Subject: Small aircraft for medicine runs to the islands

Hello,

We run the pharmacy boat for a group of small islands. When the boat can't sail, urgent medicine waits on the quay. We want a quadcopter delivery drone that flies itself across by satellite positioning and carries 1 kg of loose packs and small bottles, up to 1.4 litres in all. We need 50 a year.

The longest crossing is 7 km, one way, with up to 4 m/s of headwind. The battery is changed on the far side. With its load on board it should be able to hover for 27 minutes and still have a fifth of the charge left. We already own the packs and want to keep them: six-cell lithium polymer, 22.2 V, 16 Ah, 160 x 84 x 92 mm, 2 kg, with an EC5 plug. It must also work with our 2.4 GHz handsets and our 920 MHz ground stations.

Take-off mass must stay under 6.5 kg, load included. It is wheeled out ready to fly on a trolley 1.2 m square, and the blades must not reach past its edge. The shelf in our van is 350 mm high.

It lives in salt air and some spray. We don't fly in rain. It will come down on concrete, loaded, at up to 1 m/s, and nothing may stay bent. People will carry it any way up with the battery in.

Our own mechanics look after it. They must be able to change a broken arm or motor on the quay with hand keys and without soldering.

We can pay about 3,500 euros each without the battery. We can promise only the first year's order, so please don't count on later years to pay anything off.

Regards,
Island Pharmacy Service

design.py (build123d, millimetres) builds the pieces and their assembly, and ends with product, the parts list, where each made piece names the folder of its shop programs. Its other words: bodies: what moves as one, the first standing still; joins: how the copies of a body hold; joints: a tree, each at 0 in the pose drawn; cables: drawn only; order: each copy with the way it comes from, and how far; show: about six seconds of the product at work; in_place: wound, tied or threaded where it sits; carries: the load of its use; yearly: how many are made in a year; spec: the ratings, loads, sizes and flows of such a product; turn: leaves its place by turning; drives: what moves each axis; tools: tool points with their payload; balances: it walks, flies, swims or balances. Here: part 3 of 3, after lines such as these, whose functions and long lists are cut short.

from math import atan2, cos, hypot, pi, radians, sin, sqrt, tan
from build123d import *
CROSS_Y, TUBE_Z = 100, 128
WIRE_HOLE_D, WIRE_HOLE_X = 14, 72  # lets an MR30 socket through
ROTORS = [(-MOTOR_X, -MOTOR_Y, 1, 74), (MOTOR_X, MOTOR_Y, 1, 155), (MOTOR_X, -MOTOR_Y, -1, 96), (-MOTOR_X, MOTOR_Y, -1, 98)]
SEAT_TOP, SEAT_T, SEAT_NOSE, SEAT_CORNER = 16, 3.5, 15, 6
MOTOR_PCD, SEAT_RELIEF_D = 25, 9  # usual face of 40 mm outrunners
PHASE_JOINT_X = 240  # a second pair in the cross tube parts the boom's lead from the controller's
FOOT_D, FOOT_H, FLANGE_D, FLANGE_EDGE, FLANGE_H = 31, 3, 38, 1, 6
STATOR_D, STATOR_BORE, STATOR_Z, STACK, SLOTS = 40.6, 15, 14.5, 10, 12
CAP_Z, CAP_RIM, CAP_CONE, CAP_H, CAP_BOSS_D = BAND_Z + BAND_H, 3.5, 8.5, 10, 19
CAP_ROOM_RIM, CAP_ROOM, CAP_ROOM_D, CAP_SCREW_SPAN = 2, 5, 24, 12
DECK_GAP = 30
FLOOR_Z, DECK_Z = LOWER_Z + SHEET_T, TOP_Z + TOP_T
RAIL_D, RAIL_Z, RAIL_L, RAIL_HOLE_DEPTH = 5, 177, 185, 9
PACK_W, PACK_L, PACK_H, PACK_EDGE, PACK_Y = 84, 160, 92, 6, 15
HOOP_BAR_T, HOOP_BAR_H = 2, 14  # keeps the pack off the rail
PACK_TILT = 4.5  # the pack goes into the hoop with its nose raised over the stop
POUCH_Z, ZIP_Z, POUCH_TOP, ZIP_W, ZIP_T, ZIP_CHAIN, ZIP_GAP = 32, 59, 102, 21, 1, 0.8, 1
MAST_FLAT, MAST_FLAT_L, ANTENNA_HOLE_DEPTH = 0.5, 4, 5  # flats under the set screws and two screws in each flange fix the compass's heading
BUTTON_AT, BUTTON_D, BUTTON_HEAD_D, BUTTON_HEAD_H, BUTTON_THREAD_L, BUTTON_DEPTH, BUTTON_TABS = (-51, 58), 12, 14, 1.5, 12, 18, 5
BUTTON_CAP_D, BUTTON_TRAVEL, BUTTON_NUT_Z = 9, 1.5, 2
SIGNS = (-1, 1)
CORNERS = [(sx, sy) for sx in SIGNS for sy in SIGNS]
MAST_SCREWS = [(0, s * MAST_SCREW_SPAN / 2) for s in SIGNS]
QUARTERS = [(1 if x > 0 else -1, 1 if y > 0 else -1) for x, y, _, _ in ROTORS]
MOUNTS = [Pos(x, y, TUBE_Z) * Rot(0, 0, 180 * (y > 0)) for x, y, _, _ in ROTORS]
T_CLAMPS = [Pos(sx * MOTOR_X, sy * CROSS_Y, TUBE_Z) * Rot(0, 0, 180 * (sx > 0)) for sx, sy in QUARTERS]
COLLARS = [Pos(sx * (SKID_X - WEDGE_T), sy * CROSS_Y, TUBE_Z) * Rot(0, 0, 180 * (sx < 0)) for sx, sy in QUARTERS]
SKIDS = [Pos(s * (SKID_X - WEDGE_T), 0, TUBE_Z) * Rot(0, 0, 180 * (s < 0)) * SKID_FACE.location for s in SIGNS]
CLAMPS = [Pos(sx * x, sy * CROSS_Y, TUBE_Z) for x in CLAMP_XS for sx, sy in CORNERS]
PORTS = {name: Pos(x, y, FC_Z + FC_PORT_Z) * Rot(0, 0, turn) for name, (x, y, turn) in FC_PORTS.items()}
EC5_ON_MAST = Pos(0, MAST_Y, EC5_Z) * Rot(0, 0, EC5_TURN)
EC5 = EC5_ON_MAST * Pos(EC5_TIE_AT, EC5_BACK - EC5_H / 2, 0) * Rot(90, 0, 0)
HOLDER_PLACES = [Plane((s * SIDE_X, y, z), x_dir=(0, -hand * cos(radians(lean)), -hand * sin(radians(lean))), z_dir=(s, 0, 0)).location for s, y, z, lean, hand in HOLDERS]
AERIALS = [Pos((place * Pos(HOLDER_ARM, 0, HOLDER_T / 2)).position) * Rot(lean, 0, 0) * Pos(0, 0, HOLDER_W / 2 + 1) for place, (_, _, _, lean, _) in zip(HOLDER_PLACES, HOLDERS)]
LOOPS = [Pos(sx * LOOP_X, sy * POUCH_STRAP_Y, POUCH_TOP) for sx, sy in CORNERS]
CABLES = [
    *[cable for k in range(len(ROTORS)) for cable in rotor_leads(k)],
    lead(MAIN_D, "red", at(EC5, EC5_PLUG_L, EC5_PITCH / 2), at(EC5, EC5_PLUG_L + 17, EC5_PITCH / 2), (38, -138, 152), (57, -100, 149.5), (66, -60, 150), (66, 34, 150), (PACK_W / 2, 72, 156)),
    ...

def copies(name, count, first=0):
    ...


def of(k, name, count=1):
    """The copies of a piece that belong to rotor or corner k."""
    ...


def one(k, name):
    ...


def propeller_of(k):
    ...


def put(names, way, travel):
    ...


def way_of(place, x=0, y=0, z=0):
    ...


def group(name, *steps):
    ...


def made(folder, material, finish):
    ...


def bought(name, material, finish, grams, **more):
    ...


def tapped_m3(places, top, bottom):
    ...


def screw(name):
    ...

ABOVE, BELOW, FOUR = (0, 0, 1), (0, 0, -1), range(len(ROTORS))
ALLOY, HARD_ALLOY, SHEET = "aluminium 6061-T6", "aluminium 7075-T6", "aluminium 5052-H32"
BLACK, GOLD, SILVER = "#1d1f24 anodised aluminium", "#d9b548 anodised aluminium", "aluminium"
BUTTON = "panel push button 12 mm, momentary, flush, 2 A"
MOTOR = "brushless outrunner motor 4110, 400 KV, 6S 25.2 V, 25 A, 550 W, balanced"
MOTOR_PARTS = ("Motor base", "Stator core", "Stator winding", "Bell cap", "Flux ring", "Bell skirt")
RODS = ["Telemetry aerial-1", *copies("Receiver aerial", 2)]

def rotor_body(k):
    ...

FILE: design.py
def corner_joins(k):
    sx, sy = QUARTERS[k]
    boom, tube = one(sx > 0, "Boom"), one(sy > 0, "Cross tube")
    return [
        [one(k, "T-clamp"), boom, "clamp"], [one(k, "T-clamp"), tube, "clamp"], [one(k, "Motor mount"), boom, "clamp"], [one(k, "Skid collar"), tube, "clamp"],
        [one(k, "Tube grommet"), tube, "snap"],
        [one(k, "Controller socket"), "Power board-1", "solder"], [one(k, "Motor socket"), one(k, "Boom plug"), "glue"],
        *[[one(k, f"{name} plug"), one(k, f"{name} socket"), "press"] for name in ("Controller", "Phase", "Motor")],  # plugged by hand, held by sprung contacts
        [one(k, "Speed controller"), "Lower deck-1", "glue"],  # double-sided tape
        [one(k, "Controller tie"), one(k, "Speed controller"), "tie"],
        [one(k, "Damping pad"), "Power board-1", "glue"], [one(k, "Damping pad"), "Flight controller-1", "glue"],
        [one(k, "Frame insert"), "Battery frame-1", "press"], [one(k, "Boom insert"), one(k, "Boom plug"), "press"],  # knurled, and melted in with a hot tip
    ]


def motor_steps(k):
    return group(f"motor {k + 1}", {"put": [one(k, name) for name in MOTOR_PARTS]}, put(of(k, "Propeller adapter"), ABOVE, 10), put(of(k, "Adapter screw", 2), ABOVE, 30),
                 put(of(k, "Motor mount"), BELOW, 15), put(of(k, "Motor screw", 4), BELOW, 15))


def phase_steps(k):
    """The controller's lead goes in at the cross tube's hole, socket first, and the split grommet follows it."""
    sx, sy = QUARTERS[k]
    return [{"put": of(k, "Phase socket"), "path": [[sx * (WIRE_HOLE_X - PHASE_JOINT_X), 0, 0], [0, -sy * 20, 0], [0, 0, 30]]},
            {"put": of(k, "Tube grommet"), "path": [[0, -sy * 10, 0], [0, 0, 30]]}]


def side_steps(side):
    """One side's collars and skid, then its boom with its ready-made leads, plugged before it is pushed home, and its two motors on their mounts."""
    n, out = int(side > 0), (side, 0, 0)
    corners = [k for k in FOUR if QUARTERS[k][0] == side]
    along = {k: (0, QUARTERS[k][1], 0) for k in corners}
    boom_leads = [group(f"boom lead {k + 1}", {"put": of(k, "Boom plug")}, put(of(k, "Boom insert"), BELOW, 8), put(of(k, "Motor socket"), along[k], 15)) for k in corners]
    return [
        put([one(k, "Skid collar") for k in corners], out, 190), *[put(of(k, "Collar pinch screw"), way_of(COLLARS[k], y=1), 15) for k in corners],
        put(one(n, "Skid"), out, 190), put(of(n, "Skid screw", 4), way_of(SKIDS[n], z=1), 12),
        *boom_leads,
        group(f"boom {n + 1}", {"put": of(n, "Boom")}, *[put(of(k, "T-clamp"), along[k], 200) for k in corners], *[put(f"@boom lead {k + 1}", along[k], 15) for k in corners],
              put([one(k, "Wire bush") for k in corners], (-side, 0, 0), 45), put([one(k, "Boom pinch screw") for k in corners], out, 15)),
        put([one(k, "Phase plug") for k in corners], out, 50),
        put(f"@boom {n + 1}", out, 45), put([one(k, "Socket pinch screw") for k in corners], way_of(T_CLAMPS[corners[0]], y=1), 15),
        *[step for k in corners for step in (motor_steps(k), put(f"@motor {k + 1}", along[k], 40), put(of(k, "Clocking screw"), BELOW, 12),
                                             put(of(k, "Mount pinch screw"), way_of(MOUNTS[k], x=1), 15), put(of(k, "Motor plug"), along[k], 10))],
    ]


product = {
    "name": "H-frame delivery quadcopter",
    "yearly": 50,
    "pieces": {
        "Lower deck": made("lower_deck", SHEET, BLACK),
        "Top deck": made("top_deck", ALLOY, BLACK),
        "Cross tube": made("cross_tube", ALLOY, "#33363d anodised aluminium"),
        "Boom": made("boom", ALLOY, "#d2322a anodised aluminium"),
        "Clamp half": made("clamp_half", ALLOY, BLACK),
        "Clamp cap": made("clamp_cap", ALLOY, BLACK),
        "T-clamp": made("t_clamp", ALLOY, BLACK),
        "Motor mount": made("motor_mount", ALLOY, BLACK),
        "Wire bush": made("wire_bush", "acetal (POM)", "black plastic"),
        "Boom plug": made("boom_plug", "PA12", "black plastic"),
        "Skid collar": made("skid_collar", ALLOY, BLACK),
        "Skid": made("skid", HARD_ALLOY, BLACK),
        "Rail bracket": made("rail_bracket", SHEET, BLACK),
        "Rail": made("rail", ALLOY, BLACK),
        "Propeller adapter": made("prop_adapter", ALLOY, SILVER),
        "Propeller washer": made("prop_washer", SHEET, SILVER),
        "Battery frame": made("battery_frame", "PA12", "black plastic"),
        "Battery stop": made("battery_stop", SHEET, SILVER),
        "Aerial holder": made("aerial_holder", "PA12", "black plastic"),
        "Mast foot": made("mast_foot", ALLOY, SILVER),
        "Mast head": made("mast_head", ALLOY, SILVER),
        "Mast washer": made("mast_washer", ALLOY, SILVER),
        "Mast": made("mast", HARD_ALLOY, BLACK),
        # The shells are of polyester moulding felt, which its binder fibres set on the hot form; its facing of cloth isn't drawn
        "Pouch top": made("pouch_top", "felt", "#a0142f fabric"),
        "Pouch bottom": made("pouch_bottom", "felt", "#a0142f fabric"),
        "Pouch hinge": made("pouch_hinge", "fabric", "black fabric"),
        "Battery pad": made("battery_pad", "foam", "black foam"),
        "Battery liner": made("battery_liner", "foam", "black foam"),
        "Stop liner": made("stop_liner", "foam", "black foam"),
        "Pouch pad": made("pouch_pad", "foam", "black foam"),
        "Damping pad": made("damping_pad", "foam", "grey foam"),
        "Power board": made("power_board", "FR4", "black plastic"),

        "Motor base": bought(MOTOR, "aluminium", GOLD, 20, threads=tapped_m3([tuple(hole.position)[:2] for hole in PolarLocations(MOTOR_PCD / 2, 4, 45)], 0, FLANGE_H)),
        "Stator core": bought(MOTOR, "electrical steel", "steel", 48),
        "Stator winding": bought(MOTOR, "copper", "copper", 20),
        "Bell cap": bought(MOTOR, "aluminium", GOLD, 20, threads=tapped_m3([(0, s * CAP_SCREW_SPAN / 2) for s in SIGNS], CAP_H, CAP_ROOM)),
        "Flux ring": bought(MOTOR, "steel", "#1d1f24 paint", 35),
        "Bell skirt": bought(MOTOR, "aluminium", GOLD, 5),
        "Propeller CCW": bought("carbon propeller 17 x 5.8, anticlockwise", "carbon laminate", "#30343c plastic", 30),
        "Propeller CW": bought("carbon propeller 17 x 5.8, clockwise", "carbon laminate", "#30343c plastic", 30),
        "Battery": bought("lithium polymer battery pack 6S 22.2 V 16 Ah 15C, with protection board and thermistor", "lithium cells", "white plastic", 2000),
        "Speed controller": bought("brushless speed controller 40 A, 6S 25.2 V, with current limit", "circuit board in a sleeve", "black plastic", 28),
        "Flight controller": bought("flight controller 5 V 2 W, with gyroscopes, accelerometers and barometer", "circuit board in a case", "dark grey plastic", 30),
        "Satellite antenna": bought("satellite receiver with compass, 5 V 0.3 W", "circuit board in a case", "white plastic", 26, threads=tapped_m3(MAST_SCREWS, 0, ANTENNA_HOLE_DEPTH)),
        "Receiver": bought("radio control receiver 2.4 GHz, 5 V 0.3 W", "circuit board in a case", "black plastic", 8),
        "Telemetry radio": bought("telemetry radio 920 MHz, 5 V 0.5 W", "circuit board in a case", "black plastic", 12),
        "Buzzer": bought("piezo buzzer 5 V 0.1 W", "ABS", "black plastic", 2),
        "Status lamp": bought("LED status lamp 5 V 0.5 W", "PC", "light grey plastic", 6),
        "Arming button": bought(BUTTON, "stainless steel 304", "stainless steel", 0.8),
        "Arming switch": bought(BUTTON, "stainless steel 304", "stainless steel", 5, threads=[{"male": True, "d": BUTTON_D, "pitch": 0.75, "from": [0, 0, 0], "to": [0, 0, -BUTTON_THREAD_L]}]),
        "Button nut": bought(BUTTON, "nickel brass", "nickel", 1.1, threads=[{"male": False, "d": BUTTON_D, "pitch": 0.75, "from": [0, 0, -BUTTON_NUT_Z], "to": [0, 0, -BUTTON_NUT_Z - 3]}]),
        "Receiver aerial": bought("whip aerial 2.4 GHz", "PA6", "black plastic", 2),
        "Telemetry aerial": bought("whip aerial 920 MHz", "PA6", "black plastic", 3),
        "Controller socket": bought("XT30PW board socket, 30 A", "PA6", "yellow plastic", 1.5),
        "Controller plug": bought("XT30U plug, 30 A", "PA6", "yellow plastic", 1),
        **{name: bought("MR30 three-pole socket, 30 A", "PA6", "black plastic", 1) for name in ("Phase socket", "Motor socket")},
        **{name: bought("MR30 three-pole plug, 30 A", "PA6", "black plastic", 1) for name in ("Phase plug", "Motor plug")},
        "Main socket": bought("XT90PW board socket, 90 A", "PA6", "yellow plastic", 7),
        "Main plug": bought("XT90 plug, 90 A", "PA6", "yellow plastic", 6),
        "Power socket": bought("EC5 device socket, 120 A", "PA6", "#1f4fb4 plastic", 4),
        "Battery plug": bought("EC5 anti-spark battery plug, 120 A", "PA6", "#1f4fb4 plastic", 5),
        "Auxiliary plug": bought("EC3 plug, 60 A", "PA6", "#1f4fb4 plastic", 3),
        "Signal plug": bought("JST GH plug, six-way", "PBT", "white plastic", 0.1),
        "Balance plug": bought("JST XH plug, seven-way", "pa66", "white plastic", 0.4),
        "Zip": bought("coil zip 20 x 530, with slider", "fabric", "black fabric", 7, flexible=True),
        "Pouch loop": bought("nylon webbing 20 x 0.8, cut 40 long", "fabric", "black fabric", 0.4, flexible=True),
        "Battery strap": bought("hook-and-loop strap 20 x 500", "fabric", "black fabric", 6, flexible=True),
        "Pouch strap": bought("hook-and-loop strap 20 x 300", "fabric", "black fabric", 3.8, flexible=True),
        **{name: bought("cable tie 2.5 x 140, nylon, 80 N", "pa66", "black plastic", 0.3, flexible=True) for name in ("Controller tie", "Radio tie")},
        **{name: bought("releasable cable tie 2.5 x 140, nylon, 80 N", "pa66", "black plastic", 0.3, flexible=True) for name in ("Lead tie", "Plug tie", "Mast tie")},
        "Tube grommet": bought("split rubber grommet for a 14 mm hole, 14 x 10.5, 1 mm panel", "rubber EPDM", "black rubber", 0.5, flexible=True),
        "Deck grommet": bought("rubber grommet for a 26 mm hole, 26 x 22, 1.2 mm panel", "rubber EPDM", "black rubber", 1.2, flexible=True),
        "Antenna grommet": bought("split rubber grommet for an 11 mm hole, 11 x 3, 1.2 mm panel", "rubber EPDM", "black rubber", 0.6, flexible=True),
        "Deck spacer": bought("aluminium round spacer M3 x 30, threaded, outside 6", "aluminium", BLACK, 1.82, threads=tapped_m3([(0, 0)], 0, DECK_GAP)),
        "Board spacer": bought("round spacer M3 x 4, bore 3.2, outside 6, nylon", "pa6", "natural white nylon", 0.092),
        **{name: {"bought": "INSERT M3x4"} for name in ("Frame insert", "Boom insert")},
        "Tube dowel": {"bought": "ISO2338 2x4", "material": "stainless steel 316"},
        # Every screw that has no lock nut goes in with medium threadlocker, which isn't listed as a join
        # Pinch screws take 0.5 N m and clamp screws 0.4 N m, by torque driver: the tube's wall then bears 110 MPa, or 150 with wet threads, of its 240
        **{name: screw("ISO4762 M3x10") for name in ("Boom pinch screw", "Socket pinch screw", "Mount pinch screw", "Collar pinch screw", "Propeller screw")},
        **{name: screw("ISO10511 M3") for name in ("Board nut", "Holder nut", "Stop nut", "Mast nut")},
        **{name: screw("ISO7380 M3x6") for name in ("Spacer screw", "Deck screw", "Antenna screw")},
        **{name: screw("ISO7380 M3x8") for name in ("Bracket screw", "Skid screw", "Clocking screw", "Stop screw")},
        "Clamp screw": screw("ISO7380 M3x25"),
        **{name: screw("ISO4762 M3x12") for name in ("Board screw", "Adapter screw")},
        "Holder screw": screw("ISO4762 M3x16"),
        "Motor screw": screw("ISO4762 M3x8"),
        "Rail screw": screw("ISO7380 M2.5x6"),
        "Frame screw": screw("ISO7380 M3x5"),
        "Mast screw": screw("ISO7380 M3x10"),
        "Mast set screw": screw("ISO4026 M3x3"),
    },
    "bodies": {"frame": ["Lower deck-1"], "button": ["Arming button-1"], **{f"rotor {k + 1}": rotor_body(k) for k in FOUR}},

    "joins": [
        *[join for k in FOUR for join in corner_joins(k)],
        *[[one(i, name), one(i % 2, "Cross tube"), "clamp"] for name in ("Clamp half", "Clamp cap") for i in range(len(CLAMPS))],
        *[[plug, "Flight controller-1", "press"] for plug in copies("Signal plug", len(PORTS))],  # plugged by hand, and latched
        ["Main plug-1", "Main socket-1", "press"], ["Battery plug-1", "Power socket-1", "press"],  # plugged by hand, held by sprung contacts
        ["Main socket-1", "Power board-1", "solder"],
        *[[name, "Lower deck-1", "glue"] for name in ("Receiver-1", "Telemetry radio-1", "Buzzer-1", "Status lamp-1")],  # double-sided tape
        ["Tube dowel-1", "Clamp half-3", "press"], ["Tube dowel-2", "Clamp half-2", "press"],
        *[[name, "Lower deck-1", "glue"] for name in copies("Pouch pad", 4)],
        *[[name, "Battery frame-1", "glue"] for name in copies("Battery liner", 3)], ["Stop liner-1", "Battery stop-1", "glue"],
        *[[name, "Top deck-1", "glue"] for name in copies("Battery pad", 2)],
        *[[name, "Top deck-1", "snap"] for name in ("Deck grommet-1", "Antenna grommet-1")],
        *[[holder, rod, "clamp"] for holder, rod in zip(copies("Aerial holder", 3), RODS)],
        ["Battery strap-1", "Battery-1", "tie"], ["Battery strap-1", "Top deck-1", "tie"],  # drawn tight by hand and shut by hook and loop
        *[[one(i % 2, "Pouch strap"), one(i, "Pouch loop"), "tie"] for i in range(len(LOOPS))],  # likewise
        *[[strap, "Lower deck-1", "glue"] for strap in copies("Pouch strap", 2)],  # double-sided tape keeps an open strap in its slots
        *[[name, "Pouch top-1", "sew"] for name in copies("Pouch loop", len(LOOPS))],
        *[[name, shell, "sew"] for name in ("Zip-1", "Pouch hinge-1") for shell in ("Pouch top-1", "Pouch bottom-1")],  # the zip is drawn shut, as one band
        ["Radio tie-1", "Telemetry radio-1", "tie"], ["Lead tie-1", "Top deck-1", "tie"],
        ["Plug tie-1", "Power socket-1", "tie"], ["Mast tie-1", "Mast-1", "tie"], ["Mast tie-1", "Plug tie-1", "tie"],
    ],
    "joints": [*[{"name": f"rotor {k + 1}", "type": "hinge", "on": "frame", "moves": f"rotor {k + 1}", "at": [x, y, TUBE_Z + SEAT_TOP + STATOR_Z + STACK / 2], "axis": [0, 0, sense]}
                 for k, (x, y, sense, _) in enumerate(ROTORS)],
               {"name": "arming", "type": "slide", "on": "frame", "moves": "button", "at": [*BUTTON_AT, DECK_Z + BUTTON_HEAD_H], "axis": BELOW, "range": [0, BUTTON_TRAVEL]}],
    # Direct drive, 0.024 N m per ampere: 17 A for good, 23 A at most, 6200 rpm at most
    "drives": [{"joint": f"rotor {k + 1}", "by": [one(k, "Motor base"), one(k, "Bell cap")], "rated": 0.4, "peak": 0.55, "speed": 6200 * 6, "brake": False} for k in FOUR],
    "tools": [{"on": "Pouch bottom-1", "at": [0, 0, ZIP_Z], "payload_kg": 1}],
    "balances": True,
    "cables": CABLES,
    # Every lead is ready-made and passes its holes with its plugs on; here they are put in apart from it
    "order": [
        {"put": ["Lower deck-1"]},
        put(copies("Deck spacer", 6), ABOVE, 10), put(copies("Spacer screw", 6), BELOW, 30), put(copies("Board spacer", 4), ABOVE, 35),
        group("board", {"put": ["Power board-1"]}, put([*copies("Controller socket", 4), "Main socket-1"], ABOVE, 10)),
        put("@board", ABOVE, 35), put(copies("Board screw", 4), ABOVE, 40), put(copies("Board nut", 4), BELOW, 30),
        put([*copies("Speed controller", 4), "Receiver-1", "Telemetry radio-1", "Buzzer-1", *copies("Damping pad", 4)], ABOVE, 35),
        {"put": [*copies("Controller tie", 4), "Radio tie-1"], "in_place": "tied"},
        *[put(of(k, "Controller plug"), (QUARTERS[k][0], 0, 0), 10) for k in FOUR], put("Main plug-1", (1, 0, 0), 20),
        put("Status lamp-1", (0, -1, 0), 10),
        put("Flight controller-1", ABOVE, 30), *[put(one(i, "Signal plug"), way_of(port, x=1), 6) for i, port in enumerate(PORTS.values())],
        *[step for i, (place, rod) in enumerate(zip(HOLDER_PLACES, RODS)) for step in (
            put(one(i, "Aerial holder"), way_of(place, z=1), 15), put(rod, way_of(AERIALS[i], z=-1), 15),
            put(one(i, "Holder screw"), way_of(place, z=1), 20), put(one(i, "Holder nut"), way_of(place, z=-1), 8))],
        put(copies("Clamp half", 8), ABOVE, 35), put(copies("Tube dowel", 2), ABOVE, 35), put(copies("Cross tube", 2), ABOVE, 35),
        put(copies("Clamp cap", 8), ABOVE, 20), put(copies("Clamp screw", 16), BELOW, 30),
        *[step for k in FOUR for step in phase_steps(k)],
        *side_steps(-1), *side_steps(1),
        put("Auxiliary plug-1", (0, -1, 0), 20),
        # The top deck is a cover: it goes on and off over the main lead's socket, and its two leads are plugged through the middle window
        group("antenna", {"put": ["Satellite antenna-1"]}, put("Mast head-1", BELOW, 10), put(copies("Antenna screw", 2), BELOW, 15)),
        group("deck", {"put": ["Top deck-1"]}, put([*copies("Battery pad", 2), "Deck grommet-1", "Antenna grommet-1", "Mast foot-1", "Battery stop-1"], ABOVE, 10),
              put("Mast washer-1", BELOW, 5), put([*copies("Mast screw", 2), *copies("Stop screw", 2)], ABOVE, 25), put([*copies("Mast nut", 2), *copies("Stop nut", 2)], BELOW, 10),
              put("Mast-1", ABOVE, 12), put("@antenna", ABOVE, 12), put(copies("Mast set screw", 2), (1, 0, 0), 6),
              put(["Arming switch-1", "Arming button-1"], ABOVE, 30), put("Button nut-1", BELOW, 30),
              group("hoop", {"put": ["Battery frame-1"]}, put(copies("Frame insert", 4), BELOW, 8)), put("@hoop", ABOVE, 30), put(copies("Frame screw", 4), BELOW, 10),
              put(copies("Battery liner", 3), (0, -1, 0), 15), put("Stop liner-1", ABOVE, 15)),
        put("@deck", ABOVE, 30), put([*copies("Spacer screw", 6, 6), *copies("Deck screw", 8)], ABOVE, 12),
        put("Rail-2", (1, 0, 0), 150), *[{"put": of(n, "Rail bracket", 2), "path": [[0, 0, 10], [s * 15, 0, 0]]} for n, s in enumerate(SIGNS)],
        put(copies("Bracket screw", 8), ABOVE, 12),
        put("Rail-1", ABOVE, 10), *[put(one(i, "Rail screw"), (sx, 0, 0), 10) for i, (sx, _) in enumerate(CORNERS)],
        put("Power socket-1", way_of(EC5_ON_MAST, y=-1), 20), {"put": ["Lead tie-1", "Plug tie-1"], "in_place": "tied"}, {"put": ["Mast tie-1"], "in_place": "tied"},
        put(copies("Pouch pad", 4), BELOW, 20),
        group("pouch", {"put": ["Pouch bottom-1"]}, put("Zip-1", ABOVE, 15), put("Pouch top-1", ABOVE, 15), put("Pouch hinge-1", (1, 0, 0), 25), put(copies("Pouch loop", 4), ABOVE, 10)),
        put("@pouch", (0, 1, 0), 230),
        {"put": copies("Pouch strap", 2), "in_place": "threaded"},  # they lie open on the lower deck from the start, and are shut here
        {"put": ["Battery-1"], "turn": {"at": [0, PACK_Y + PACK_L / 2, RAIL_Z + HOOP_BAR_H / 2], "axis": [1, 0, 0], "angle": -PACK_TILT}, "path": [[0, -20, 1.6], [0, 0, 160]]},
        put("Balance plug-1", (0, -1, 0), 10), {"put": ["Battery strap-1"], "in_place": "threaded"},
        put([propeller_of(k) for k in FOUR], ABOVE, 10), put(copies("Propeller washer", 4), ABOVE, 10), put(copies("Propeller screw", 8), ABOVE, 15),
        put("Battery plug-1", way_of(EC5, x=1), 14),
    ],
    "show": [{"move": {"arming": BUTTON_TRAVEL}, "seconds": 0.2}, {"move": {"arming": 0}, "seconds": 0.2}, {"light": True, "seconds": 0.1},
             {"move": {f"rotor {k + 1}": 360 for k in FOUR}, "seconds": 1.5},
             {"move": {f"rotor {k + 1}": 2160 for k in FOUR}, "seconds": 2.5, "steady": True},
             {"move": {f"rotor {k + 1}": 3600 + 360 * ROTORS[k][2] for k in FOUR}, "seconds": 2, "steady": True}],
    "carries": [{"on": ["Pouch bottom-1"], "newtons": 10}],
    "spec": {"grams": 4000, "volts": 22.2, "watts": 620, "run_hours": 0.45, "loads": [{"on": one(k, "Motor mount"), "newtons": 28, "way": [0, 0, 1], "at": [x, y, TUBE_Z + SEAT_TOP]}
                                                                                      for k, (x, y, _, _) in enumerate(ROTORS)]},
}
